**Hot-swap fan module for a 2U network switch**

**Who needs it and why**
- Data-centre technicians must replace failed cooling while the switch runs.
- Four identical modules stand side by side on the cold-aisle side and blow air into the chassis.
- 30,000 modules a year; mid-priced, with cost watched but reliability first.

**Cooling**
- Each module carries off 240 W of the switch's heat at a 15 K air rise, against 300 Pa of chassis resistance.
- After any one fan failure, air keeps moving until the swap.

**The bay (fixed)**
- Room per module: 63.2 to 63.8 mm wide, 68.8 to 69.4 mm high, with no wall between modules. The face may cover the chassis above and below the bay, within 2U (88.9 mm).
- A guide rib hangs 3 mm from the bay roof on the centreline. It is 2 mm wide and starts 115 mm behind the chassis face.
- A 6-32 nut, flush with the chassis face, sits 23.6 mm left of centre and 76.8 mm above the bay floor, up to 0.3 mm off.
- A 2 x 8 blind-mate header, 3 mm pitch, 5 A and 2 N a contact, is centred 2.6 mm right and 12.3 mm above the bay floor, up to 0.5 mm off. It mates 160 to 166 mm behind the face.
- Supply: 12 V, 4 A at most. The host sets and reads fan speed, drives the status light and must sense that a module is present.

**Handling**
- One ordinary screwdriver, no loose parts, no cable or neighbour disturbed.
- At most 60 N to push home; a 120 N pull leaves no permanent set.
- At most 650 g, standing out at most 25 mm from the chassis face.
- An upside-down module must not go home.
- Green for good, amber for failed.

**Safety and environment**
- A standard 12 mm test finger cannot reach moving blades from the aisle.
- No gap over 15 mm without metal contact along the top and left seams. Whatever stands to the right closes that seam.
- Dry indoor air, continuous running.

---

**What the brief comes down to**

- Air: 240 W / (1.2 kg/m³ × 1005 J/kgK × 15 K) = 13.3 l/s, against 300 Pa.
- Pull: I design for 150 N, a quarter above the brief.
- Header: eight fan leads, three lamp leads and two ends of a presence loop use 13 contacts. They mate at 13 × 2 = 26 N, so I take 50 N as proof load.

**Decisions**

1. **Two 60 x 38 mm fans in series.** The fan I choose gives 65 CFM (30.7 l/s) free and 400 Pa blocked. On a straight line between the two, one fan leaves 400 × (1 − 13.3/30.7) = 227 Pa, which is too little. Two side by side would have to be about 31 mm wide each, and a stopped one would let air straight back. In series the pressures add, and the second fan still drives air if the first stops. The fans stand 20 mm apart.

2. **A foam seal under the fans.** The 60 mm frames stand 5.8 mm above the floor, which leaves a channel of 60.6 × 5.8 = 351 mm² from outlet back to inlet. I estimate that 5 l/s would return through it, and 1.3 l/s with the channel shut. Two fans then leave 800 × (1 − 14.6/30.7) = 420 Pa, instead of 323 Pa. The grille takes an estimated 35 Pa and the rear guard 20 Pa of either figure, so the open channel would miss the target. An 8 mm foam pad, squeezed to 5.8 mm, closes it, and the front leads pass underneath.

3. **An open steel tray with a fan box screwed in.** A plastic body would need a metal coat to shield. A closed sleeve would hide the fan screws and leads. So the cover is a roof with two walls and eight lugs. The fans enter from below and are screwed from the open ends. The tray runs on behind the box, which leaves 42 mm for guard, connector and leads.

4. **1 mm DC01 for both.** Tray and cover use about 34,000 mm² of sheet: 34 cm³ × 7.85 = 270 g. At 1.5 mm they would add 135 g and take the 575 g module past 650 g. Zinc is enough for dry indoor air.

5. **A body 62.6 x 68.2 mm, with no screw head to scrape.** That leaves 0.6 mm in the tightest bay, across both width and height. The case screws' heads are 0.8 mm high and lie within the sheet.

6. **A nose that finds the rib.** The cover's roof tapers to 39 mm wide. Its slot opens at 10.6 mm and narrows to 2.4 mm on the 2 mm rib. Upside down, the tray's unslotted floor meets the rib with the module still 39 mm out.

7. **A floating receptacle, wired directly.** A circuit board would only pass the leads on. The receptacle floats 1 mm each way in a 1.5 mm steel bracket. Each fan has its own supply pair, so a contact carries 17 W / 12 V = 1.42 A of its 5 A.

8. **A captive screw.** The chassis already offers a nut, so a lever latch would need a second catch. A spring lifts the screw 5 mm when it is undone, which shows its state. The 3.5 mm thread cannot pass the 3.2 mm hole of the ferrule's web. Home, 3.2 mm of thread engages: 3.2/0.794 = 4 turns. The 2.4 mm waist floats 0.4 mm in the web, and a pilot point finds the nut.

9. **Spring fingers on the top and left seams.** With the module on the bay floor, and it and its neighbour centred, the gap varies from 0.6 to 1.2 mm. Arches 1.7 mm high are therefore pressed by 0.5 to 1.1 mm. They are 0.05 mm stainless 301, tinned, at 4.75 mm pitch. Every other finger hooks through slots in the tray's flange.

10. **A stiff face with a honeycomb.** The faceplate is 1.2 mm half-hard steel strip, as strong as S355, because the handle pulls on it locally. Hexagons 6.1 mm across flats at 7.4 mm pitch leave (6.1/7.4)² = 68% open and stop the test finger. The front rotor starts 16 mm behind the plate.

11. **A low handle.** A 4 mm stainless rod sits below the grille, 8.7 mm lower than the connector's centre, so the pull is nearly in line with the contacts' drag. Taken as a simple beam, its bar sees 150 × 21.5/4 = 806 Nmm, or 128 MPa, against a yield of at least 190 MPa for 304.

12. **A wire guard behind the rear fan.** With no wall between modules, a hand in an empty bay could reach round to a neighbour's running fan, and a module pulled while running would have an open outlet until its rotors stop. Between hub and barrel that outlet is 11.8 mm wide, with the rotor only 12 mm inside. Rings of 1.2 mm wire at 7 mm pitch leave gaps of 5.8 mm, 14 mm behind the rotor. Rings and legs cover a quarter of the 1,700 mm² outlet, where 14.6 l/s has 44 Pa of dynamic pressure; I estimate a loss of 20 Pa. Four pan-head screws hold guard and fan together.

**Making 30,000 a year**

- Tray: progressive die. The front wall is folded afterwards on a brake, because the closed box could not leave the die. Burrs stand inside.
- Cover, bracket, faceplate: progressive dies. Threads are tapped in drawn collars, and the faceplate's webs are 1.3 mm, wider than its thickness.
- Finger strips: progressive die, then tin.
- Overlay (0.25 mm polycarbonate) and foam: steel-rule dies.
- Handle: rod bent, drilled, tapped and tumbled.
- Bought: fans, fan guard, captive screw, lamp holder and two-colour LED, receptacle, screws, tie.

**Putting it together**

1. Set the faceplate on the tray's two pegs, spot-weld and plate them as one; stick on the overlay.
2. Flare the captive screw's ferrule into the faceplate.
3. Screw on the handle from behind, with a 200 mm blade over the still empty floor.
4. Snap in the lamp holder, then press in the LED, which locks its arms.
5. Hook in the finger strips, front toes first.
6. Apart from the tray, screw the rear fan with its guard, then the front fan, into the cover. Stick on the foam.
7. Lower this box into the tray, slide it forward under the two tabs and fit four screws.
8. Screw down the bracket, latch in the receptacle, connect and tie the leads.
9. Test current, speed and lamp, and gauge the module in a dummy bay.

**Check against the brief**

- Face within 88.9 mm: met, 86.5 mm.
- Fit in the bay: met, 62.6 x 68.2 mm; the fingers spring flat.
- Standing out 25 mm at most: met, 20.7 mm at the handle.
- 650 g at most: met by calculation, about 575 g.
- 13.3 l/s against 300 Pa: to be tested; about 365 Pa estimated after grille and guard.
- Air after one fan failure: to be tested.
- 4 A at most: met when running, 2 × 1.42 = 2.84 A; starting current to be tested.
- Header 0.5 mm off: met with the module square in the bay, where 0.2 mm of play on the rib brings the use to 0.7 of the 1.0 mm float; askew, to be tested.
- Header depth of 160 to 166 mm: covered as drawn, by contact housings from 159.7 to 166.3 mm.
- Nut 0.3 mm off: met with the module centred, 0.4 mm float. Off centre, the nut can lie 0.6 + 0.3 = 0.9 mm away, so the pilot point must draw the module 0.5 mm across; if a trial shows that it doesn't, the face needs a side guide.
- 60 N to push home: to be tested. I expect 26 N from the contacts and 37 fingers × 0.9 N × 0.3 = 10 N from this module's strips and the neighbour's.
- 120 N pull: the handle bears it; faceplate and welds to be tested.
- Seam gaps under 15 mm: met with centred modules, where the longest is 63.8 − 51.8 = 12 mm, along the top from one module's strip to the next. Off centre, missed on the left seam: in the widest bays two neighbours can stand 1.2 + 2 × 0.6 = 2.4 mm apart, which 1.7 mm arches don't bridge. The side strip needs taller arches, or the face closer centring.
- Test finger: met through the face, 6.1 mm cells, and at the rear outlets once a module is pulled, 5.8 mm gaps 14 mm behind the rotor.
- Upside down refused: met.
- One screwdriver, no loose parts, nothing else disturbed: met.
- Speed control, lamp and presence signal: provided, each on its own contacts.
- Dry indoor air: met, with zinc, tin and stainless steel. Continuous running: to be tested.
- Cost: not costed.

**Weak spots**

- The rear guard's 20 Pa is only an estimate. Before release its air loss must be measured against the 385 − 300 = 85 Pa in hand without it.
- About 100 mm² stays open round each fan frame; the 1.3 l/s leak comes from there.
- A pressed and dragged finger may draw its toe 1.1 mm out of its 1.5 mm hold. The foil's stress is estimated at 955 MPa, just under the roughly 965 MPa yield of full-hard 301, and modules off centre press the arches deeper. The arch must be reshaped for less stress, worked out for a closed gap. Both need a cycling test.
- The handle's 17.5 mm opening takes one finger.
- Only thread friction keeps the captive screw tight. Its tightening torque must be fixed and proved under the fans' vibration; if it loosens, the thread needs a locking patch.

design.py (build123d, millimetres) builds the pieces and their assembly, and ends with product, the parts list, where each made piece names the folder of its shop programs. Its other words: bodies: what moves as one, the first standing still; joins: how the copies of a body hold; joints: a tree, each at 0 in the pose drawn; flexible: thin and springy; stops: copies that meet at the end of a range; springs: their two ends; cables: drawn only; order: each copy with the way it comes from, and how far; show: about six seconds of the product at work; stands: false if it is held, hung or bolted down; mounted: what a wall, door or bench holds; set: formed after fitting; hosted: borne by the machine named in part_of; part_of: the larger machine; in_place: wound, tied or threaded where it sits; yearly: how many are made in a year; spec: the ratings, loads, sizes and flows of such a product; turn: leaves its place by turning; tools: tool points with their payload.

FILE: design.py
"""Hot-swap fan module of a 2U fabric interconnect: two 60 mm fans in series in a folded steel tray."""
from math import cos, radians, sin, tan

from build123d import *

# y = 0 is the back of the faceplate, z = 0 its lower edge. Air runs toward +y.

# Folded steel
T, BEND_R = 1, 0.8
FOLD = T + BEND_R  # from an outer face to where its bend begins
RELIEF = 0.6  # corner reliefs reach this far past a bend
SEAM = 0.4  # between tray and cover
WIDTH, BOTTOM, TOP = 62.6, 2.2, 70.4
HALF, FLOOR = WIDTH / 2, BOTTOM + T
FLAT = HALF - FOLD  # half of the flat between the side bends

# Fans: 60 mm frame, holes on a 50 mm square; fan screws form their thread in one flange, as the fan is sold for
FAN, FAN_DEPTH, FAN_PITCH, FAN_HOLE, FAN_FLANGE = 60, 38, 50, 4.3, 4
FAN_BORE, FAN_HUB, FAN_Z = 57.6, 34, 39
FAN_STATOR, FAN_VANES, FAN_BLADES, FAN_TIP_GAP, FAN_TUBE_D, FAN_TUBE_L = 11, 7, 5, 0.6, 8, 32
VANE_X, VANE_L, FAN_LABEL_D, LEAD_X = 14.5, 26, 28, 11.5  # the leads follow one of the swept vanes and leave through the barrel
SEAL_T = 8  # foam under both fans, squeezed to 5.8, shuts the way back from outlet to inlet
GUARD_WIRE, GUARD_EYE, GUARD_RINGS = 1.2, 5.8, (13, 20, 27)  # ring radii; the eyes' wire lands outside the lugs' countersinks
GUARD_HEAD_D, GUARD_HEAD_H = 9, 3

# Face
FACE_H, FACE_T, FACE_R, FILM_T = 86.5, 1.2, 3, 0.25
WINDOW_W, WINDOW_H, WINDOW_D, WINDOW_RIM = 55, 51.8, 59.4, 0.3
CELL, CELL_PITCH, CELL_R = 6.1, 7.4, 0.5
CELL_COLUMNS = (5, 6, 7, 8, 7, 8, 7, 6, 5)
LAMP_AT, LED_D, BEZEL_D, BEZEL_H = (-16, 7), 5, 7.1, 1
LAMP_HOLE, LAMP_DEPTH, LED_L, LED_RIM_D, LED_RIM_H, LED_LEGS, LED_PITCH = 6.4, 7, 8.6, 5.8, 1, 2, 1.5  # as for a 5 mm LED in a panel clip
CLIP_ARM_W, CLIP_ARM_L, CLIP_SLIT, CLIP_BARB = 2.4, 4.8, 0.5, 0.35
HANDLE_X, HANDLE_Z, HANDLE_SPAN, HANDLE_OUT, HANDLE_D, HANDLE_R = 9, 5.8, 21.5, 17.5, 4, 5
HANDLE_THREAD, HANDLE_TAP, HANDLE_CORE, HANDLE_DRILL, HANDLE_HOLE = 2.5, 5, 2.05, 6.5, 2.9  # M2.5
HANDLE_AT = [(HANDLE_X + s * HANDLE_SPAN / 2, HANDLE_Z) for s in (-1, 1)]
FILM_HOLE, FILM_HANDLE_HOLE = 8, 4.8  # no knife cut between the handle's holes

# Captive screw: a flare-in panel fastener, sold assembled; 6-32 UNC into a nut of the chassis
SCREW_AT, STROKE, EDGE = (-23.6, 79), 5, 0.3
HEAD_D, HEAD_H, NECK_D, THREAD_D, THREAD_PITCH, THREAD_L = 7.2, 2.2, 3, 3.5, 25.4 / 32, 3.2
CROSS_L, SLOT_W, SLOT_DEPTH = 4, 1, 1
FERRULE_D, FERRULE_H, SHANK_D, FLARE_D, TAIL_BORE = 6.6, 7, 5.4, 6.6, 4.6
POCKET_D, POCKET_DEPTH, WEB_T, WEB_BORE = 5, 3, 0.8, 3.2  # the web traps the thread, which runs out into the waist
WAIST_D, WAIST_L, PILOT_D, PILOT_L = 2.4, STROKE + WEB_T + 0.4, 0.8, 1.6  # the waist floats in the web, and the pilot point finds the nut
FERRULE_HOLE = SHANK_D + 0.1
SPRING_D, SPRING_WIRE, SPRING_TURNS, SPRING_L = 4.5, 0.35, 6, POCKET_DEPTH + STROKE
NECK_L = SPRING_L + WEB_T

# Finger strips: slot-mounted
FINGER_PITCH, FINGER_GAP, TOP_FINGERS, SIDE_FINGERS = 4.75, 0.45, 11, 13
ARCH_HALF, ARCH_SLOPE, ARCH_R = 4, 30, 3.5
FINGER_T, HOOK_R = 0.05, 0.3  # the bay presses the crowns 0.5 to 1.1 down, at 0.3 to 0.9 N each
FINGER_FOOT, FINGER_TIP, LINK_FROM, LINK_TO = 3.8, 3.4, 1.9, 2.7  # from the crown: where a hooked finger stands, where a plain one ends, and the links
TOE_LAP = 1.5  # under the flange; an arch that is pressed and dragged by the bay draws its toe 1.1 out
TOE = ARCH_HALF - FINGER_FOOT + TOE_LAP
STRIP_Y, SIDE_STRIP_Z = 9.2, 36
HOOK_SLOT_L, HOOK_SLOT_W = 5.2, 1.8
HOOK_SLOT_PITCH = 2 * FINGER_FOOT + HOOK_SLOT_W

# Tray
TRAY_END, LIP_START, LIP_TOP = 154, 15, 9
COLLAR_END, SIDE_END = 20.2, 13.6
TAB_X, TAB_W, TAB_END, TAB_R, TAB_SCREW_Y = 20.8, 11.6, 31, 1.5, 25.5
NOTCHES = [(LAMP_AT[0], 8, 11), *[(x, 5.6, 8.6) for x, _ in HANDLE_AT]]  # x, width and top of the notches through the front bend
NOTCH_END = 3.4
FACE_PEGS = [(s * 25.5, 60) for s in (-1, 1)]  # they locate the faceplate for welding
PAD_Y, PAD_W, PAD_L, PAD_R, PAD_H = 126, 9, 6.5, 1, 1.3  # the tie's anchor is a slotted pad for a bridge lance
TIE_SLOT_W, TIE_SLOT_L, TIE_SLOT_PITCH = 2, 3.5, 4.6
CASE_THREAD, CASE_HOLE, CASE_SINK, CASE_HEAD, FLAT_HEAD_H = 2.5, 3.4, 4.8, 4.6, 0.8  # M2.5; the undercut heads lie wholly within the sheet
CASE_RECESS = (CASE_SINK - CASE_HEAD) / 2

# Cover
COVER_START, COVER_END, ROOF_START = 14, 112, COLLAR_END + SEAM
LUG_IN, LUG_LOW, LUG_HIGH, LUG_CHAMFER, LUG_R = 19, 19.5, 29.2, 4, 1.2  # from the fans' axis
LUG_HOLE, LUG_SINK = 5.2, 6.6
NOSE_END, NOSE_HALF, KEY_W, KEY_END, FUNNEL_W, FUNNEL_Y = 130, 19.5, 2.4, 112.5, 10.6, 122.5
SEAT_W, SEAT_Y, SEAT_END, LANCE = 12.6, 31.3, 33.5, 0.02  # the tabs' seats are lanced and joggled, so their sides are square
FOOT_Y, FOOT_L, FOOT_IN, FOOT_SCREW_X, COVER_COLLAR_H = 101.5, 14, 21, 24, 1  # length, screws and tapped collars
JOG_Z, JOG, JOG_ANGLE = 11.5, T + SEAM, 30  # the feet step in to pass the lips

# Connector bracket, and the 2 x 8 blind-mate receptacle of 3.0 pitch
BRACKET_T, BRACKET_W, BRACKET_TOP, BRACKET_START, BRACKET_R, COLLAR_H = 1.5, 47, 26, 139.5, 2.5, 1.1
BRACKET_SCREW_X, BRACKET_SCREW_Y, PEG_X, PEG_D, PEG_H, PEG_HOLE = 13, 145, 19.4, 1.8, 0.5, 2
PLUG_X, PLUG_Z, PLUG_PITCH, PLUG_COLUMNS, PLUG_FLOAT, PLUG_BACK = 2.6, 14.5, 3, 8, 1, 5
CUTOUT_W, CUTOUT_H, KEYWAY_W, KEYWAY_H, EAR_PITCH, LOCK_SLIDE = 40.2, 9.4, 4, 15, 27.2, 5  # the keyways end one thickness above the bend
PLUG_FLANGE_H, LATCH_W, LATCH_L, LATCH_T, LATCH_SLIT, TOOTH_L, TOOTH_H = 15, 4, 9.5, 0.8, 0.5, 2, 0.8  # the latch's sizes

WIRE_D, WIRE_PITCH, WIRE_Z, BUNDLE_D, TIE_T = 1.3, 1.4, FLOOR + 0.7, 6.3, 1  # the leads' run under the fans

FAN_HOLES = [(sx * FAN_PITCH / 2, FAN_Z + sz * FAN_PITCH / 2) for sx in (-1, 1) for sz in (-1, 1)]
FAN_OUTLETS = (COVER_START + T + FAN_DEPTH, COVER_END - T)
TAB_SCREWS = [(s * TAB_X, TAB_SCREW_Y) for s in (-1, 1)]
FOOT_SCREWS = [(s * FOOT_SCREW_X, FOOT_Y) for s in (-1, 1)]
BRACKET_SCREWS = [(s * BRACKET_SCREW_X, BRACKET_SCREW_Y) for s in (-1, 1)]
PEGS = [(s * PEG_X, BRACKET_SCREW_Y) for s in (-1, 1)]
UP = (Align.CENTER, Align.CENTER, Align.MIN)
DOWN = (Align.CENTER, Align.CENTER, Align.MAX)


def across(y):
    """The upright plane at y, with x and z as its axes; it faces the front."""
    return Plane.XZ.offset(-y)


def span(u0, u1, v0, v1):
    """A rectangle between two pairs of limits."""
    with BuildSketch() as sketch:
        with Locations(((u0 + u1) / 2, (v0 + v1) / 2)):
            Rectangle(abs(u1 - u0), abs(v1 - v0))
    return sketch.sketch


def folded(points, radius=BEND_R + T / 2, thickness=T):
    """The section of a bent sheet, from the corners of its middle line."""
    with BuildSketch() as sketch:
        with BuildLine():
            FilletPolyline(points, radius=radius)
        trace(line_width=thickness)
    return sketch.sketch


def turned(points):
    """A body of revolution about z, from its (radius, z) corners."""
    with BuildPart() as body:
        with BuildSketch(Plane.XZ):
            Polygon(*points, align=None)
        revolve(axis=Axis.Z)
    return body.part


def sunk(hole, rim):
    """The room of a 90 degree countersink and its hole, in a sheet under z = 0."""
    return turned([(0, 0), (0, -FACE_T), (hole / 2, -FACE_T), (hole / 2, (hole - rim) / 2), (rim / 2, 0)])


def window(inset=0):
    """The air opening: a circle with four flats."""
    with BuildSketch() as sketch:
        with Locations((0, FAN_Z)):
            Circle(WINDOW_D / 2 - inset)
            Rectangle(WINDOW_W - 2 * inset, WINDOW_H - 2 * inset, mode=Mode.INTERSECT)
    return sketch.sketch


def honeycomb():
    rim, cells = window(WINDOW_RIM), []
    for column, count in enumerate(CELL_COLUMNS):
        x = (column - len(CELL_COLUMNS) // 2) * CELL_PITCH * cos(radians(30))
        for row in range(count):
            with BuildSketch() as cell:
                with Locations((x, FAN_Z + (row - (count - 1) / 2) * CELL_PITCH)):
                    RegularPolygon(CELL / 2, 6, major_radius=False)
                add(rim, mode=Mode.INTERSECT)
                offset(amount=-CELL_R, kind=Kind.INTERSECTION)
                offset(amount=CELL_R)
            cells.append(cell.face())
    return cells


def make_faceplate():
    with BuildPart() as plate:
        with BuildSketch(across(0)):
            RectangleRounded(WIDTH, FACE_H, FACE_R, align=(Align.CENTER, Align.MIN))
            add(honeycomb(), mode=Mode.SUBTRACT)
            with Locations(LAMP_AT):
                Circle(LAMP_HOLE / 2, mode=Mode.SUBTRACT)
            with Locations(HANDLE_AT):
                Circle(HANDLE_HOLE / 2, mode=Mode.SUBTRACT)
            with Locations(FACE_PEGS):
                Circle(PEG_HOLE / 2, mode=Mode.SUBTRACT)
        extrude(amount=FACE_T)
        with Locations(across(0) * Pos(SCREW_AT) * Rot(X=180)):
            add(sunk(FERRULE_HOLE, FLARE_D), mode=Mode.SUBTRACT)
    return plate.part


def make_overlay():
    with BuildPart() as film:
        with BuildSketch(across(-FACE_T)):
            RectangleRounded(WIDTH, FACE_H, FACE_R, align=(Align.CENTER, Align.MIN))
            add(window(), mode=Mode.SUBTRACT)
            with Locations(LAMP_AT, SCREW_AT):
                Circle(FILM_HOLE / 2, mode=Mode.SUBTRACT)
            with Locations(HANDLE_AT):
                Circle(FILM_HANDLE_HOLE / 2, mode=Mode.SUBTRACT)
        extrude(amount=FILM_T)
    return film.part


def top_flange():
    """In x, y: the flange with its two tabs and the top strip's slots."""
    with BuildSketch() as sketch:
        add(span(-HALF, HALF, FOLD, COLLAR_END))
        for x, _ in TAB_SCREWS:
            add(span(x - TAB_W / 2, x + TAB_W / 2, COLLAR_END, TAB_END))
        fillet(sketch.vertices().group_by(Axis.Y)[-1], TAB_R)
        with Locations((0, STRIP_Y)), GridLocations(2 * FINGER_PITCH, HOOK_SLOT_PITCH, TOP_FINGERS // 2 + 1, 2):
            Rectangle(HOOK_SLOT_L, HOOK_SLOT_W, mode=Mode.SUBTRACT)
    return sketch.sketch


def side_flange(slotted):
    """In y, z: the flange with the tongue that fills the cover's notch. Only the left one carries a strip."""
    with BuildSketch() as sketch:
        add(span(FOLD, SIDE_END, FLOOR + SEAM, TOP - T - SEAM))
        add(span(SIDE_END, COLLAR_END, FAN_Z - LUG_LOW + SEAM, FAN_Z + LUG_LOW - SEAM))
        fillet(sketch.vertices().group_by(Axis.X)[-1], T / 2)
        if slotted:
            with Locations((STRIP_Y, SIDE_STRIP_Z)), GridLocations(HOOK_SLOT_PITCH, 2 * FINGER_PITCH, 2, SIDE_FINGERS // 2 + 1):
                Rectangle(HOOK_SLOT_W, HOOK_SLOT_L, mode=Mode.SUBTRACT)
            add(span(SIDE_END, STRIP_Y + (HOOK_SLOT_PITCH + HOOK_SLOT_W) / 2, SIDE_STRIP_Z + 4 * FINGER_PITCH, TOP), mode=Mode.SUBTRACT)
    return sketch.sketch


def wall_openings():
    """In x, z: the air opening, and notches that clear the lamp and the heads of the handle's screws."""
    with BuildSketch() as sketch:
        add(window())
        for x, width, top in NOTCHES:
            add(span(x - width / 2, x + width / 2, BOTTOM, top))
    return sketch.sketch


def make_tray():
    side, low, high = HALF - T / 2, BOTTOM + T / 2, TOP - T / 2
    with BuildPart() as tray:
        with BuildSketch(Plane.YZ):  # floor, front wall and the root of the top flange
            add(folded([(TRAY_END, low), (T / 2, low), (T / 2, high), (FOLD + T, high)]))
        extrude(amount=FLAT - RELIEF, both=True)
        with BuildSketch(across(TRAY_END)):  # lips
            add(folded([(-side, LIP_TOP), (-side, low), (side, low), (side, LIP_TOP)]))
        extrude(amount=TRAY_END - LIP_START)
        with BuildSketch(Plane.XY.offset(BOTTOM + FOLD + RELIEF)):  # roots of the side flanges
            add(folded([(-side, FOLD + T), (-side, T / 2), (side, T / 2), (side, FOLD + T)]))
        extrude(amount=TOP - BOTTOM - 2 * (FOLD + RELIEF))
        with BuildSketch(Plane.XY.offset(BOTTOM)):
            add(span(-HALF, HALF, FOLD, SIDE_END))
        extrude(amount=T)
        for plane, outline in ((Plane.XY.offset(TOP - T), top_flange()), (Plane.YZ.offset(-HALF), side_flange(True)), (Plane.YZ.offset(HALF - T), side_flange(False))):
            with BuildSketch(plane):
                add(outline)
            extrude(amount=T)
        with BuildSketch(across(NOTCH_END)):
            add(wall_openings())
        extrude(amount=NOTCH_END, mode=Mode.SUBTRACT)
        with Locations([(x, y, TOP) for x, y in TAB_SCREWS], [Location((x, y, BOTTOM), (180, 0, 0)) for x, y in FOOT_SCREWS + BRACKET_SCREWS]):
            add(sunk(CASE_HOLE, CASE_SINK), mode=Mode.SUBTRACT)
        for z, mode in ((FLOOR, Mode.ADD), (BOTTOM, Mode.SUBTRACT)):
            with Locations([Pos(x, y, z) for x, y in PEGS], [across(FLOOR - z) * Pos(at) for at in FACE_PEGS]):  # half-sheared pegs
                Cylinder(PEG_D / 2, PEG_H, align=UP, mode=mode)
            with BuildSketch(Plane.XY.offset(z + PAD_H)), Locations((0, PAD_Y)):  # embossed pad for the cable tie
                RectangleRounded(PAD_W, PAD_L, PAD_R)
            extrude(amount=-PAD_H, taper=-45, mode=mode)
        with Locations((0, PAD_Y, FLOOR)), GridLocations(TIE_SLOT_PITCH, 0, 2, 1):
            Box(TIE_SLOT_W, TIE_SLOT_L, 4 * T, mode=Mode.SUBTRACT)
    return tray.part


def nose():
    """In x, y: the roof's tapered nose; its slot takes the bay's key rib."""
    with BuildSketch() as sketch:
        root = COVER_END - FOLD
        Polygon((-FLAT, root), (FLAT, root), (FLAT, COVER_END), (NOSE_HALF, NOSE_END), (-NOSE_HALF, NOSE_END), (-FLAT, COVER_END), align=None)
        Polygon((-KEY_W / 2, FUNNEL_Y), (KEY_W / 2, FUNNEL_Y), (FUNNEL_W / 2, NOSE_END), (-FUNNEL_W / 2, NOSE_END), align=None, mode=Mode.SUBTRACT)
        add(span(-KEY_W / 2, KEY_W / 2, KEY_END + KEY_W / 2, FUNNEL_Y), mode=Mode.SUBTRACT)
        with Locations((0, KEY_END + KEY_W / 2)):
            Circle(KEY_W / 2, mode=Mode.SUBTRACT)
        fillet(sketch.vertices().group_by(Axis.Y)[-1], T)
    return sketch.sketch


def lug():
    """In x, z about the fans' axis: the flat of one fan lug, cut back to clear the fan's mouth."""
    with BuildSketch() as sketch:
        Polygon((FLAT, LUG_LOW), (FLAT, LUG_HIGH), (LUG_IN, LUG_HIGH), (LUG_IN, LUG_LOW + LUG_CHAMFER), (LUG_IN + LUG_CHAMFER, LUG_LOW), align=None)
        fillet(sketch.vertices().group_by(Axis.X)[0], LUG_R)
    return sketch.sketch


def make_cover():
    side, high, hem = HALF - T / 2, TOP - T / 2, FAN_Z - LUG_HIGH
    with BuildPart() as lugs:
        with BuildSketch(Plane.XY.offset(FAN_Z + LUG_LOW)):
            add(folded([(side, ROOF_START + T), (side, COVER_START + T / 2), (FLAT - T, COVER_START + T / 2)]))
        extrude(amount=LUG_HIGH - LUG_LOW)
        with BuildSketch(across(COVER_START + T)):
            with Locations((0, FAN_Z)):
                add(lug())
        extrude(amount=T)
        with Locations(across(COVER_START) * Pos(FAN_HOLES[-1])):
            add(sunk(LUG_HOLE, LUG_SINK), mode=Mode.SUBTRACT)
        mirror(about=Plane.XY.offset(FAN_Z))
        mirror(about=across((COVER_START + COVER_END) / 2))
    with BuildPart() as cover:
        with BuildSketch(across(COVER_END - FOLD)):  # the right half of the duct
            add(folded([(0, high), (side, high), (side, hem)]))
        extrude(amount=COVER_END - FOLD - ROOF_START)
        add(lugs.part)
        with BuildSketch(Plane.YZ.offset(HALF - T)):  # reliefs beside the foot
            add(span(FOOT_Y - FOOT_L / 2 - T, FOOT_Y + FOOT_L / 2 + T, hem, JOG_Z + T))
        extrude(amount=T, mode=Mode.SUBTRACT)
        with BuildSketch(across(FOOT_Y)):
            add(folded([(side, JOG_Z + T), (side, JOG_Z), (side - JOG, JOG_Z - JOG / tan(radians(JOG_ANGLE))), (side - JOG, FLOOR + T / 2), (FOOT_IN, FLOOR + T / 2)]))
        extrude(amount=FOOT_L / 2, both=True)
        with BuildSketch(Plane.XY.offset(TOP - T)):  # a sunken seat, on which the tray's tab lies flush
            add(span(TAB_X - SEAT_W / 2 - LANCE, TAB_X + SEAT_W / 2 + LANCE, ROOF_START, SEAT_END))
        extrude(amount=T, mode=Mode.SUBTRACT)
        with BuildSketch(Plane.YZ.offset(TAB_X)):
            add(folded([(ROOF_START, high - T), (SEAT_Y, high - T), (SEAT_Y + T / tan(radians(JOG_ANGLE)), high), (SEAT_END, high)]))
        extrude(amount=SEAT_W / 2, both=True)
        with Locations(Location((*TAB_SCREWS[1], TOP - T), (180, 0, 0)), Pos(*FOOT_SCREWS[1], FLOOR)):  # drawn and tapped collars
            Cylinder((CASE_THREAD + T) / 2, T + COVER_COLLAR_H, align=UP)
            Cylinder(CASE_THREAD / 2, T + COVER_COLLAR_H, align=UP, mode=Mode.SUBTRACT)
        mirror(about=Plane.YZ)
        with BuildSketch(Plane.XY.offset(TOP - T)):
            add(nose())
        extrude(amount=T)
    return cover.part


def cutout():
    """In x, z: the receptacle's panel opening. Its ears pass the keyways, then slide sideways to lock."""
    with BuildSketch() as sketch:
        with Locations((0, PLUG_Z)):
            Rectangle(CUTOUT_W, CUTOUT_H)
        with Locations((PLUG_X - LOCK_SLIDE, PLUG_Z)), GridLocations(EAR_PITCH, 0, 2, 1):
            Rectangle(KEYWAY_W, KEYWAY_H)
    return sketch.sketch


def make_bracket():
    low, back = FLOOR + BRACKET_T / 2, TRAY_END - BRACKET_T / 2
    with BuildPart() as bracket:
        with BuildSketch(Plane.YZ):
            add(folded([(BRACKET_START, low), (back, low), (back, BRACKET_TOP)], BEND_R + BRACKET_T / 2, BRACKET_T))
        extrude(amount=BRACKET_W / 2, both=True)
        fillet(bracket.edges().filter_by(Axis.Y).group_by(Axis.Z)[-1] + bracket.edges().filter_by(Axis.Z).group_by(Axis.Y)[0], BRACKET_R)
        with BuildSketch(across(TRAY_END)):
            add(cutout())
        extrude(amount=BRACKET_T, mode=Mode.SUBTRACT)
        with Locations([(x, y, FLOOR + BRACKET_T) for x, y in BRACKET_SCREWS]):  # drawn and tapped collars
            Cylinder((CASE_THREAD + BRACKET_T) / 2, COLLAR_H, align=UP)
            Hole(CASE_THREAD / 2)
        with Locations([(x, y, FLOOR + BRACKET_T) for x, y in PEGS]):
            Hole(PEG_HOLE / 2)
    return bracket.part


def make_air_seal():
    """Drawn at its free thickness, from lip to lip and from the front fan's outlet flange to the rear fan's inlet flange."""
    with BuildPart() as seal:
        with BuildSketch(Plane.XY.offset(FLOOR)):
            add(span(T - HALF, HALF - T, FAN_OUTLETS[0] - FAN_FLANGE, FAN_OUTLETS[1] - FAN_DEPTH + FAN_FLANGE))
        extrude(amount=SEAL_T)
    return seal.part


def arch():
    """The corners of a finger's middle line from crown to toe; z = 0 is the flange's face."""
    rise = tan(radians(ARCH_SLOPE))
    crown, under = FINGER_FOOT * rise + FINGER_T / 2, -T - FINGER_T / 2
    return [(0, crown), (ARCH_HALF, crown - ARCH_HALF * rise), (ARCH_HALF, under), (ARCH_HALF - TOE, under)]

def make_finger_strip(fingers):
    """A row of spring arches along x. Every other one hooks through the flange's slots."""
    half, hook, tall = arch(), HOOK_R + FINGER_T / 2, 2 * ARCH_HALF
    with BuildPart() as strip:
        with BuildSketch(Plane.YZ):
            add(folded([(-y, z) for y, z in half[:0:-1]] + half, [hook, hook, ARCH_R + FINGER_T / 2, hook, hook], FINGER_T))
        extrude(amount=(fingers * FINGER_PITCH - FINGER_GAP) / 2, both=True)
        with Locations((0, 0, (FINGER_FOOT - FINGER_TIP) * tan(radians(ARCH_SLOPE)))), GridLocations(2 * FINGER_PITCH, 0, fingers // 2, 1):
            Box(FINGER_PITCH + FINGER_GAP, 2 * tall, tall, align=DOWN, mode=Mode.SUBTRACT)  # the plain fingers land on the flange when pressed
        with BuildSketch():  # slits between the fingers leave two links
            with GridLocations(FINGER_PITCH, 0, fingers - 1, 1):
                Rectangle(FINGER_GAP, 2 * tall)
            Rectangle(fingers * FINGER_PITCH, 2 * LINK_TO, mode=Mode.SUBTRACT)
            with GridLocations(FINGER_PITCH, 0, fingers - 1, 1):
                Rectangle(FINGER_GAP, 2 * LINK_FROM)
        extrude(amount=tall, dir=(0, 0, 1), mode=Mode.SUBTRACT)
    return strip.part


def make_top_strip():
    return make_finger_strip(TOP_FINGERS)


def make_side_strip():
    return make_finger_strip(SIDE_FINGERS)


def make_handle():
    ends = [(s * HANDLE_SPAN / 2, 0, 0) for s in (-1, 1)]
    with BuildPart() as handle:
        with BuildLine() as path:
            FilletPolyline(ends[0], *[(x, 0, HANDLE_OUT) for x, _, _ in ends], ends[1], radius=HANDLE_R)
        with BuildSketch(Plane(ends[0])):
            Circle(HANDLE_D / 2)
        sweep(path=path.line)
        with Locations(ends):
            Cylinder(HANDLE_THREAD / 2, HANDLE_TAP, align=UP, mode=Mode.SUBTRACT)
            add(turned([(0, 0), (HANDLE_CORE / 2, 0), (HANDLE_CORE / 2, HANDLE_DRILL), (0, HANDLE_DRILL + 0.3 * HANDLE_CORE)]), mode=Mode.SUBTRACT)
    return handle.part


# Bought parts


def cross_recess(size):
    with BuildPart() as recess:
        with BuildSketch(Plane.XZ, Plane.YZ):
            Polygon((-size / 2, 0), (-size / 8, -size / 2), (size / 8, -size / 2), (size / 2, 0), align=None)
        extrude(amount=size / 9, both=True)
    return recess.part


def make_ferrule():
    """The shoulder stands on the faceplate at z = 0, and the tail is flared flush with its back."""
    seat, flare = FERRULE_H - POCKET_DEPTH, (FLARE_D - SHANK_D) / 2
    return turned([(SHANK_D / 2, 0), (FERRULE_D / 2, 0), (FERRULE_D / 2, FERRULE_H - EDGE), (FERRULE_D / 2 - EDGE, FERRULE_H), (POCKET_D / 2, FERRULE_H),
                   (POCKET_D / 2, seat), (WEB_BORE / 2, seat), (WEB_BORE / 2, seat - WEB_T), (TAIL_BORE / 2, seat - WEB_T),
                   (TAIL_BORE / 2, flare - FACE_T), (TAIL_BORE / 2 + flare, -FACE_T), (FLARE_D / 2, -FACE_T), (SHANK_D / 2, flare - FACE_T)])


def make_captive_screw():
    """The head's underside lies on z = 0."""
    start = -NECK_L - THREAD_L
    with BuildPart() as screw:
        add(turned([(0, start - PILOT_L), (PILOT_D / 2, start - PILOT_L), (THREAD_D / 2, start), (THREAD_D / 2, -NECK_L),
                    (WAIST_D / 2, -NECK_L), (WAIST_D / 2, WAIST_L - NECK_L),
                    (NECK_D / 2, WAIST_L - NECK_L), (NECK_D / 2, 0), (HEAD_D / 2, 0), (HEAD_D / 2, HEAD_H), (0, HEAD_H)]))
        fillet(screw.edges().filter_by(GeomType.CIRCLE).group_by(SortBy.RADIUS)[-1], EDGE)
        with Locations((0, 0, HEAD_H)):  # cross and slot drive
            add(cross_recess(CROSS_L), mode=Mode.SUBTRACT)
            Box(HEAD_D, SLOT_W, SLOT_DEPTH, align=DOWN, mode=Mode.SUBTRACT)
    return screw.part


def make_spring():
    rise = SPRING_L - SPRING_WIRE
    with BuildPart() as spring:
        with BuildLine():
            coil = Helix(rise / SPRING_TURNS, rise, (SPRING_D - SPRING_WIRE) / 2, center=(0, 0, SPRING_WIRE / 2))
        with BuildSketch(Plane(coil @ 0, z_dir=coil % 0)):
            Circle(SPRING_WIRE / 2)
        sweep(is_frenet=True)
    return spring.part


def make_fan_frame():
    """The outlet, with motor and guide vanes, lies on z = 0."""
    with BuildPart() as mouth:
        Cone(FAN_BORE / 2 + 2.5, FAN_BORE / 2 - 0.5, FAN_FLANGE, align=UP)
        Box(FAN - 2, FAN - 2, FAN_FLANGE, align=UP, mode=Mode.INTERSECT)
    with BuildPart() as vanes:
        with PolarLocations(0, FAN_VANES), Locations(Location((VANE_X, -VANE_X, FAN_STATOR / 2), (0, -20, 0))):
            Box(1, VANE_L, FAN_STATOR)
        Cylinder(FAN_BORE / 2 + 0.4, FAN_STATOR, align=UP, mode=Mode.INTERSECT)
    with BuildPart() as frame:
        with BuildSketch(Plane.XY, Plane.XY.offset(FAN_DEPTH - FAN_FLANGE)):
            RectangleRounded(FAN, FAN, 4)
        extrude(amount=FAN_FLANGE)
        ends = frame.faces().sort_by(Axis.Z)
        chamfer(ends[0].edges() + ends[-1].edges(), 0.4)
        Cylinder(FAN / 2 - 0.2, FAN_DEPTH, align=UP)
        Cylinder(FAN_BORE / 2, FAN_DEPTH, align=UP, mode=Mode.SUBTRACT)
        add([mouth.part, mouth.part.mirror(Plane.XY.offset(FAN_DEPTH / 2))], mode=Mode.SUBTRACT)
        with GridLocations(FAN_PITCH, FAN_PITCH, 2, 2):
            Cylinder(FAN_HOLE / 2, FAN_DEPTH, align=UP, mode=Mode.SUBTRACT)
        Cylinder(FAN_HUB / 2, FAN_STATOR, align=UP)
        add(vanes.part)
        Cylinder(FAN_TUBE_D / 2, FAN_TUBE_L, align=UP)  # bearing tube
        Cylinder(FAN_LABEL_D / 2, 0.2, align=UP, mode=Mode.SUBTRACT)
        with Locations((LEAD_X, 3 - FAN / 2, FAN_FLANGE + 0.3)):  # the leads' way out
            Box(WIRE_PITCH, 6, 4 * WIRE_PITCH, align=UP, mode=Mode.SUBTRACT)
    return frame.part


def make_fan_rotor():
    low, high, tip = FAN_STATOR + 1, FAN_DEPTH - 1, FAN_BORE / 2 - FAN_TIP_GAP
    with BuildPart() as blade:
        for radius, lean, chord in ((FAN_HUB / 2 - 5, 55, 10), (tip + 1, 35, 16)):
            with BuildSketch(Plane((radius, 0, (low + high) / 2 - 1), (0, cos(radians(lean)), sin(radians(lean))), (1, 0, 0))):
                with BuildLine():
                    ThreePointArc((-chord, 0), (0, 2.4), (chord, 0))
                    ThreePointArc((chord, 0), (0, 1), (-chord, 0))
                make_face()
        loft()
        Cylinder(tip, FAN_DEPTH, align=UP, mode=Mode.INTERSECT)
    with BuildPart() as rotor:
        with Locations((0, 0, low)):
            Cylinder(FAN_HUB / 2, high - low, align=UP)
        fillet(rotor.edges().sort_by(Axis.Z)[-1], 3.5)
        with PolarLocations(0, FAN_BLADES):
            add(blade.part)
        Cylinder(FAN_TUBE_D / 2 + 0.05, FAN_TUBE_L + 0.05, align=UP, mode=Mode.SUBTRACT)
    return rotor.part


def make_fan_guard():
    """The legs and their eyes lie on z = 0, and the rings are welded to the legs."""
    start, end = GUARD_RINGS[0] - GUARD_WIRE, FAN_PITCH / 2 ** 0.5
    with BuildPart() as guard:
        with BuildSketch():
            with PolarLocations((start + end) / 2, 4, 45):
                Rectangle(end - start, GUARD_WIRE)
            with GridLocations(FAN_PITCH, FAN_PITCH, 2, 2):
                Circle(GUARD_EYE / 2 + GUARD_WIRE)
                Circle(GUARD_EYE / 2, mode=Mode.SUBTRACT)
        extrude(amount=GUARD_WIRE)
        with Locations((0, 0, 1.3 * GUARD_WIRE)):
            for radius in GUARD_RINGS:
                Torus(radius, GUARD_WIRE / 2)
    return guard.part


def make_guard_screw():
    """The head's underside lies on z = 0."""
    with BuildPart() as screw:
        add(turned([(0, GUARD_HEAD_H), (0, -8), (2.1, -8), (2.4, -7.7), (2.4, 0), (GUARD_HEAD_D / 2, 0),
                    (GUARD_HEAD_D / 2, 0.4 * GUARD_HEAD_H), (GUARD_HEAD_D / 2 - 1.5, GUARD_HEAD_H)]))
        with Locations((0, 0, GUARD_HEAD_H)):
            add(cross_recess(4), mode=Mode.SUBTRACT)
    return screw.part


def make_receptacle():
    """The bracket's rear face lies on z = 0, and the contacts point to +z."""
    body_h, front, play = CUTOUT_H - 2 * PLUG_FLOAT, 5.7, 0.1
    reach, face = CUTOUT_W / 2 - PLUG_FLOAT, -BRACKET_T - play  # latch and stop leave the same float at both ends of the cut-out
    latch = LATCH_W / 2 - reach - PLUG_X
    with BuildPart() as plug:
        with Locations((-PLUG_X, 0, face)):  # flange
            Box(CUTOUT_W + 3, PLUG_FLANGE_H, PLUG_BACK + face, align=DOWN)
        with Locations((latch, (body_h - LATCH_L + LATCH_SLIT) / 2, face)):  # the latch is a long arm in a window of the flange
            Box(LATCH_W + 2 * LATCH_SLIT, LATCH_L + LATCH_SLIT, PLUG_BACK, align=DOWN, mode=Mode.SUBTRACT)
        with Locations((latch, (body_h - LATCH_L) / 2, face)):
            Box(LATCH_W, LATCH_L, LATCH_T, align=DOWN)
        with Locations((latch, (body_h - TOOTH_L) / 2, face)):  # its tooth drops into the cut-out
            Box(LATCH_W, TOOTH_L, TOOTH_H, align=UP)
        with Locations((reach - PLUG_X - 1, 0, face)):  # stop
            Box(2, body_h, BRACKET_T, align=UP)
        with Locations((0, 0, -PLUG_BACK)):
            Box(PLUG_COLUMNS * PLUG_PITCH + 0.6, body_h, PLUG_BACK + front, align=UP)
            with GridLocations(EAR_PITCH, 0, 2, 1):
                Box(KEYWAY_W - 1, body_h, PLUG_BACK + 2.5, align=UP)
        with Locations((0, 0, play)), GridLocations(EAR_PITCH, 0, 2, 1):  # ears
            Box(KEYWAY_W - 1, KEYWAY_H - 0.6, 2.4, align=UP)
        with GridLocations(PLUG_PITCH, PLUG_PITCH, PLUG_COLUMNS, 2):
            with Locations((0, 0, front)):
                Box(2.5, 2.5, 6.6, align=UP)
        chamfer(plug.edges().group_by(Axis.Z)[-1], 0.3)
        with GridLocations(PLUG_PITCH, PLUG_PITCH, PLUG_COLUMNS, 2):
            with Locations((0, 0, front + 1)):
                Box(1.2, 1.2, 6, align=UP, mode=Mode.SUBTRACT)
            with Locations((0, 0, -PLUG_BACK)):
                Box(2, 2, 2, align=UP, mode=Mode.SUBTRACT)
    return plug.part


def make_lamp_holder():
    """The bezel stands on the faceplate at z = 0. Two arms, rooted at the far end, snap behind the plate; the LED then locks them."""
    bore, body, rim, root = LED_D / 2 - 0.04, LAMP_HOLE / 2 - 0.05, BEZEL_D / 2, -FACE_T - CLIP_ARM_L
    with BuildPart() as arms:
        add(turned([(bore, -FACE_T), (LAMP_HOLE / 2 + CLIP_BARB, -FACE_T), (body, root), (bore, root)]))
        Box(CLIP_ARM_W, 2 * BEZEL_D, LAMP_DEPTH, align=DOWN, mode=Mode.INTERSECT)
    with BuildPart() as holder:
        add(turned([(bore, BEZEL_H), (rim - EDGE, BEZEL_H), (rim, BEZEL_H - EDGE), (rim, 0), (body, 0), (body, -LAMP_DEPTH), (bore, -LAMP_DEPTH)]))
        with Locations((0, 0, root)):
            Box(CLIP_ARM_W + 2 * CLIP_SLIT, 2 * BEZEL_D, CLIP_ARM_L + CLIP_SLIT, align=UP, mode=Mode.SUBTRACT)
        add(arms.part)
    return holder.part


def make_led():
    """The rim's front lies on z = 0."""
    with BuildPart() as led:
        Cylinder(LED_D / 2, LED_L - LED_RIM_H, align=UP)
        fillet(led.edges().sort_by(Axis.Z)[-1], LED_D / 2 - 0.1)
        Cylinder(LED_RIM_D / 2, LED_RIM_H, align=DOWN)
        with GridLocations(LED_PITCH, 0, 3, 1):
            Box(0.5, 0.5, LED_RIM_H + LED_LEGS, align=DOWN)
    return led.part


def make_flat_screw(d, length, head):
    with BuildPart() as screw:
        add(turned([(0, 0), (0, -length), (d / 2 - 0.3, -length), (d / 2, 0.3 - length), (d / 2, -FLAT_HEAD_H), (head / 2 - FLAT_HEAD_H, -FLAT_HEAD_H), (head / 2, 0)]))
        add(cross_recess(0.6 * head), mode=Mode.SUBTRACT)
    return screw.part


def make_handle_screw():
    with BuildPart() as screw:
        Cylinder(2.25, HANDLE_THREAD, align=UP)
        fillet(screw.edges().sort_by(Axis.Z)[-1], EDGE)
        Cylinder(HANDLE_THREAD / 2, 5, align=DOWN)
        with BuildSketch(Plane.XY.offset(HANDLE_THREAD)):
            RegularPolygon(1, 6, major_radius=False)
        extrude(amount=-1.1, mode=Mode.SUBTRACT)
    return screw.part


def make_cable_tie():
    """Drawn round the bundle and under the pad's bar, whose underside is z = 0."""
    bar, middle = TIE_SLOT_PITCH - TIE_SLOT_W + 0.2, T + TIE_T + BUNDLE_D / 2
    with BuildPart() as tie:
        with BuildSketch(Plane.XZ) as loop:
            with Locations((0, middle)):
                Circle(BUNDLE_D / 2)
            add(span(-bar / 2, bar / 2, 0, middle))
            inside = loop.face()
            offset(amount=TIE_T)
            add(inside, mode=Mode.SUBTRACT)
        extrude(amount=1.25, both=True)
        with Locations((BUNDLE_D / 2 + 2 * TIE_T, 0, middle)):
            Box(3.6, 4.7, 5)
    return tie.part


def harness():
    """Four leads from each fan and three from the lamp run through the tie to the receptacle, where a presence loop bridges two contacts."""
    # The host fuses each fan's 12 V and limits the lamp's current
    def contact(column, row):
        return ["frame", [PLUG_X + (column - (PLUG_COLUMNS - 1) / 2) * PLUG_PITCH, TRAY_END - PLUG_BACK + 2, PLUG_Z + (row - 0.5) * PLUG_PITCH], [0, 1, 0]]

    def lead(colour, start, column, row, layer, place):
        tied = ["frame", [place * WIRE_PITCH, PAD_Y, FLOOR + PAD_H + TIE_T + BUNDLE_D / 2 + (layer - 1) * WIRE_PITCH], [0, 1, 0]]
        return {"d": WIRE_D, "finish": f"{colour} plastic", "through": [*start, tied, contact(column, row)]}

    leads = []
    for k, colour in enumerate(("black", "red", "blue", "yellow")):
        for layer, y in enumerate(FAN_OUTLETS, 1):
            depth, x = y - FAN_FLANGE - 1 - WIRE_PITCH * k, LEAD_X + WIRE_PITCH * (k - 1.5)
            start = [["frame", [x, y - 1, FAN_Z - 10], [0, 0, -1]], ["frame", [LEAD_X, depth, FAN_Z - FAN / 2 + 3], [0, 0, -1]], ["frame", [x, y, WIRE_Z], [0, 1, 0]]]
            if layer == 1:  # along the floor, under the foam and past the rear fan's leads
                start += [["frame", [x - 5 * WIRE_PITCH, COVER_END - 12, WIRE_Z], [0, 1, 0]]]
            leads.append(lead(colour, start, 4 + k, layer - 1, layer, k - 1.5))
    for k, colour in enumerate(("green", "black", "red")):
        x = LED_PITCH * (k - 1)
        start = [["frame", [LAMP_AT[0] + x, LAMP_DEPTH + LED_RIM_H + LED_LEGS - FACE_T, LAMP_AT[1]], [0, 1, 0]],
                 *[["frame", [x - 4, along, WIRE_Z], [0, 1, 0]] for along in (FAN_OUTLETS[0] - FAN_FLANGE, COVER_END)]]
        leads.append(lead(colour, start, 1 + k, 1, 0, k - 1))
    out, back = contact(0, 0), contact(2, 0)
    loop = ["frame", [out[1][0] + PLUG_PITCH, BRACKET_START, PLUG_Z - 3], [1, 0, 0]]
    return leads + [{"d": WIRE_D, "finish": "black plastic", "through": [[*out[:2], [0, -1, 0]], loop, back]}]


if __name__ == "__main__":
    face = across(-FACE_T)
    screw_axis = face * Pos(SCREW_AT)
    fan_frame, fan_rotor, handle_screw, guard_screw = make_fan_frame(), make_fan_rotor(), make_handle_screw(), make_guard_screw()
    fan_screw, case_screw = make_flat_screw(4.8, 8, LUG_SINK), make_flat_screw(CASE_THREAD, 4, CASE_HEAD)
    assembly = Compound(children=[
        Location() * make_tray(),  # Tray-1
        Location() * make_cover(),  # Cover-1
        Location() * make_faceplate(),  # Faceplate-1
        Location() * make_overlay(),  # Overlay-1
        Location() * make_bracket(),  # Connector bracket-1
        Location() * make_air_seal(),  # Air seal-1
        Location((0, STRIP_Y, TOP)) * make_top_strip(),  # Top finger strip-1
        Location((-HALF, STRIP_Y, SIDE_STRIP_Z), (0, -90, 0)) * make_side_strip(),  # Side finger strip-1
        face * Pos(HANDLE_X, HANDLE_Z) * make_handle(),  # Handle-1
        screw_axis * make_ferrule(),  # Ferrule-1
        screw_axis * Pos(Z=FERRULE_H - POCKET_DEPTH) * make_spring(),  # Screw spring-1
        screw_axis * Pos(Z=FERRULE_H + STROKE) * Rot(Z=-20) * make_captive_screw(),  # Captive screw-1
        face * Pos(LAMP_AT) * make_lamp_holder(),  # Lamp holder-1
        face * Pos(*LAMP_AT, -LAMP_DEPTH) * make_led(),  # Status LED-1
        *[across(y) * Pos(0, FAN_Z) * fan_frame for y in FAN_OUTLETS],  # Fan frame
        *[across(y) * Pos(0, FAN_Z) * fan_rotor for y in FAN_OUTLETS],  # Fan rotor
        *[across(COVER_START) * Pos(at) * fan_screw for at in FAN_HOLES],  # Fan screw
        across(COVER_END) * Pos(0, FAN_Z) * Rot(X=180) * make_fan_guard(),  # Fan guard-1
        *[across(COVER_END + GUARD_WIRE) * Pos(at) * Rot(X=180) * guard_screw for at in FAN_HOLES],  # Guard screw
        *[Location((x, y, TOP - CASE_RECESS)) * case_screw for x, y in TAB_SCREWS],  # Case screw
        *[Location((x, y, BOTTOM + CASE_RECESS), (180, 0, 0)) * case_screw for x, y in FOOT_SCREWS + BRACKET_SCREWS],  # Case screw
        *[across(0) * Pos(at) * Rot(X=180) * handle_screw for at in HANDLE_AT],  # Handle screw
        Location((PLUG_X, TRAY_END, PLUG_Z), (-90, 0, 0)) * make_receptacle(),  # Receptacle-1
        Location((0, PAD_Y, BOTTOM + PAD_H)) * make_cable_tie(),  # Cable tie-1
    ])

FAN_UNIT = "axial fan 60 x 38, 12 V 17 W, 65 CFM 400 Pa, 12000 rpm, four-wire PWM"
SCREW_UNIT = "flare-in captive panel screw 6-32, spring-ejected, cross and slot drive, pilot point, float 0.4"
SCREW_X, SCREW_Z = SCREW_AT
SPRING_FOOT = -FACE_T - FERRULE_H + POCKET_DEPTH

product = {
    "name": "Hot-swap fan module",
    "yearly": 30000,
    "part_of": "2U fabric interconnect",
    "stands": False,
    "mounted": ["Tray-1"],  # the bay guides tray and cover, and the captive screw holds the faceplate to the chassis
    "pieces": {
        "Tray": {"folder": "tray", "material": "steel DC01", "finish": "zinc steel"},
        "Cover": {"folder": "cover", "material": "steel DC01", "finish": "zinc steel"},
        "Faceplate": {"folder": "faceplate", "material": "structural steel S355", "finish": "zinc steel"},
        "Overlay": {"folder": "overlay", "material": "PC", "finish": "#24434e plastic"},  # clear film, printed from behind
        "Connector bracket": {"folder": "bracket", "material": "steel DC01", "finish": "zinc steel"},
        "Top finger strip": {"folder": "top_strip", "material": "stainless spring steel 301", "finish": "tin", "flexible": True},
        "Side finger strip": {"folder": "side_strip", "material": "stainless spring steel 301", "finish": "tin", "flexible": True},
        "Handle": {"folder": "handle", "material": "stainless steel 304", "finish": "stainless steel"},
        "Air seal": {"folder": "air_seal", "material": "foam", "finish": "dark grey foam"},  # soft flame-retardant polyurethane
        "Ferrule": {"bought": SCREW_UNIT, "material": "steel", "finish": "nickel", "set": True},
        "Screw spring": {"bought": SCREW_UNIT, "material": "stainless steel", "finish": "stainless steel"},
        "Captive screw": {"bought": SCREW_UNIT, "material": "steel", "finish": "nickel", "hosted": True,
                          "threads": [{"male": True, "d": THREAD_D, "pitch": THREAD_PITCH, "from": [0, 0, -NECK_L], "to": [0, 0, -NECK_L - THREAD_L]}]},
        "Lamp holder": {"bought": "snap-in panel clip for a 5 mm LED, 6.4 hole", "material": "PA6 V0", "finish": "black plastic", "grams": 0.2},
        "Status LED": {"bought": "two-colour LED 5 mm, green/amber, common cathode, 2 V 20 mA", "material": "epoxy", "finish": "frosted clear", "grams": 0.3},
        "Fan frame": {"bought": FAN_UNIT, "material": "PBT-GF30 V0", "finish": "black plastic", "grams": 70},
        "Fan rotor": {"bought": FAN_UNIT, "material": "PBT-GF30 V0", "finish": "black plastic", "grams": 40},
        "Fan screw": {"bought": "thread-forming fan screw 4.8 x 8, countersunk, cross recess", "material": "steel", "finish": "nickel",
                      "threads": [{"male": True, "d": 4.8, "pitch": -1.6, "from": [0, 0, -1], "to": [0, 0, -8]}]},
        "Fan guard": {"bought": "wire finger guard for a 60 mm fan, 1.2 mm wire, 50 mm hole pitch", "material": "steel", "finish": "nickel"},
        "Guard screw": {"bought": "thread-forming fan screw 4.8 x 8, pan head 9 x 3, cross recess", "material": "steel", "finish": "nickel",
                        "threads": [{"male": True, "d": 4.8, "pitch": -1.6, "from": [0, 0, -1], "to": [0, 0, -8]}]},
        "Case screw": {"bought": "chassis screw M2.5 x 4, undercut countersunk head 4.6 x 0.8, cross recess, locking patch", "material": "steel", "finish": "zinc steel",
                       "threads": [{"male": True, "d": CASE_THREAD, "pitch": 0.45, "from": [0, 0, -FLAT_HEAD_H], "to": [0, 0, -4]}]},

        "Handle screw": {"bought": "ISO4762 M2.5x5", "finish": "zinc steel"},  # fitted with thread locker
        "Receptacle": {"bought": "blind-mate panel receptacle, 2 x 8 low-force crimp contacts of 2 N, 3.0 pitch, 5 A, float 1", "material": "PBT-GF30 V0", "finish": "black plastic", "grams": 6},
        "Cable tie": {"bought": "cable tie 2.5 x 100, nylon, 80 N", "material": "pa66", "finish": "natural white nylon", "grams": 0.3, "flexible": True},
    },
    "bodies": {"frame": ["Tray-1"], "screw": ["Captive screw-1"], "front rotor": ["Fan rotor-1"], "rear rotor": ["Fan rotor-2"]},
    "joins": [
        ["Faceplate-1", "Tray-1", "weld"],  # spot welds in the front wall's corners and between the handle's legs
        ["Overlay-1", "Faceplate-1", "glue"],  # the film's own adhesive back
        ["Ferrule-1", "Faceplate-1", "stake"],  # flared into the countersink
        ["Lamp holder-1", "Faceplate-1", "snap"],
        ["Status LED-1", "Lamp holder-1", "press"],  # from behind, up to its rim
        ["Top finger strip-1", "Tray-1", "snap"],
        ["Side finger strip-1", "Tray-1", "snap"],
        *[["Air seal-1", f"Fan frame-{n}", "glue"] for n in (1, 2)],  # a band of adhesive at each end
        ["Receptacle-1", "Connector bracket-1", "snap"],  # latched, it still floats in the cut-out
        ["Cable tie-1", "Tray-1", "tie"],  # one loop, held by its ratchet
    ],
    "joints": [
        # Once its tip is in the chassis's nut, the screw's slide follows its turn at 32 threads an inch
        {"name": "screw", "type": "turn-slide", "on": "frame", "moves": "screw", "at": [SCREW_X, 0, SCREW_Z], "axis": [0, 1, 0], "range": [0, STROKE]},
        {"name": "front fan", "type": "hinge", "on": "frame", "moves": "front rotor", "at": [0, FAN_OUTLETS[0], FAN_Z], "axis": [0, -1, 0]},
        {"name": "rear fan", "type": "hinge", "on": "frame", "moves": "rear rotor", "at": [0, FAN_OUTLETS[1], FAN_Z], "axis": [0, -1, 0]},
    ],
    "stops": [{"joint": "screw.slide", "at": at, "between": ["Captive screw-1", "Ferrule-1"]} for at in (0, STROKE)],

    "springs": [{"copy": "Screw spring-1", "from": ["frame", [SCREW_X, SPRING_FOOT, SCREW_Z]], "to": ["screw", [SCREW_X, SPRING_FOOT - SPRING_L, SCREW_Z]]}],
    "cables": harness(),
    "order": [
        {"put": ["Tray-1"]},
        {"put": ["Faceplate-1"], "from": [0, -1, 0], "travel": 10},  # welded, then plated as one
        {"put": ["Overlay-1"], "from": [0, -1, 0], "travel": 10},
        {"put": ["Ferrule-1", "Screw spring-1", "Captive screw-1"], "from": [0, -1, 0], "travel": 10},  # one stroke flares the ferrule's tail
        {"put": ["Handle-1"], "from": [0, -1, 0], "travel": 10},
        {"put": ["Handle screw-1", "Handle screw-2"], "path": [[0, 40, 0], [0, 0, 80]]},  # a 2 mm hexagon blade, 200 long, lies on their axes over the empty floor
        {"put": ["Lamp holder-1"], "from": [0, -1, 0], "travel": 15},
        {"put": ["Status LED-1"], "from": [0, 1, 0], "travel": 15},
        # The front toes drop through their slots and slide under; the strip is then rolled down until the rear hooks spring in
        {"put": ["Top finger strip-1"], "turn": {"at": [0, STRIP_Y - FINGER_FOOT, TOP], "axis": [1, 0, 0], "angle": 12}, "path": [[0, -TOE_LAP, 0], [0, 0, 5]]},
        {"put": ["Side finger strip-1"], "turn": {"at": [-HALF, STRIP_Y - FINGER_FOOT, 0], "axis": [0, 0, 1], "angle": 12}, "path": [[0, -TOE_LAP, 0], [-5, 0, 0]]},
        {"group": "fan box", "steps": [
            {"put": ["Cover-1"]},
            {"put": ["Fan frame-2", "Fan rotor-2"], "path": [[0, -30, 0], [0, 0, -70]]},
            {"put": ["Fan guard-1"], "from": [0, 1, 0], "travel": 35},
            {"put": [f"Guard screw-{n}" for n in (1, 2, 3, 4)], "from": [0, 1, 0], "travel": 35},  # through the guard's eyes into the rear fan
            {"put": ["Fan frame-1", "Fan rotor-1"], "from": [0, 0, -1], "travel": 70},
            {"put": [f"Fan screw-{n}" for n in (1, 2, 3, 4)], "from": [0, -1, 0], "travel": 15},
            {"put": ["Air seal-1"], "from": [0, 0, -1], "travel": 15}]},  # the leads pass under it, out of the rotors' reach
        {"put": ["@fan box"], "path": [[0, 20, 0], [0, 0, 70]]},
        {"put": ["Case screw-1", "Case screw-2"], "from": [0, 0, 1], "travel": 10},
        {"put": ["Case screw-3", "Case screw-4"], "from": [0, 0, -1], "travel": 10},
        {"put": ["Connector bracket-1"], "from": [0, 0, 1], "travel": 30},
        {"put": ["Case screw-5", "Case screw-6"], "from": [0, 0, -1], "travel": 10},
        {"put": ["Receptacle-1"], "path": [[-LOCK_SLIDE, 0, 0], [0, -15, 0], [0, 0, 30]]},
        {"put": ["Cable tie-1"], "in_place": "tied"},
    ],
    "show": [
        {"move": {"screw.slide": STROKE - THREAD_L}, "seconds": 0.5},
        {"move": {"screw.slide": STROKE, "screw.turn": round(360 * THREAD_L / THREAD_PITCH)}, "seconds": 1.5},
        {"light": True, "seconds": 0.5},
        {"move": {"front fan": 2160, "rear fan": 2160}, "seconds": 3.5, "steady": True},
    ],
    "spec": {
        "volts": 12, "watts": 34, "grams": 575,
        "mates": [["Cover-1", "fan 60 seat"], ["Fan frame-1", "fan 60"], ["Captive screw-1", "6-32"], ["Receptacle-1", "blind-mate header 2 x 8, 3.0 pitch"]],
        "floats": {"Receptacle-1": PLUG_FLOAT},
        "swap": {"pull": [0, -1, 0], "grip": "Handle-1", "release": "screw", "tools": True, "undo": ["Captive screw-1"]},
        "air": {"in": [0, -1, 0], "watts": 240, "rise": 15},  # the module's share of the host's heat
        # A pull on the handle, and a proof load on the receptacle, whose 13 contacts mate at 26 N
        "loads": [{"on": "Handle-1", "newtons": 150, "way": [0, -1, 0]}, {"on": "Receptacle-1", "newtons": 50, "way": [0, -1, 0]}],
    },
}
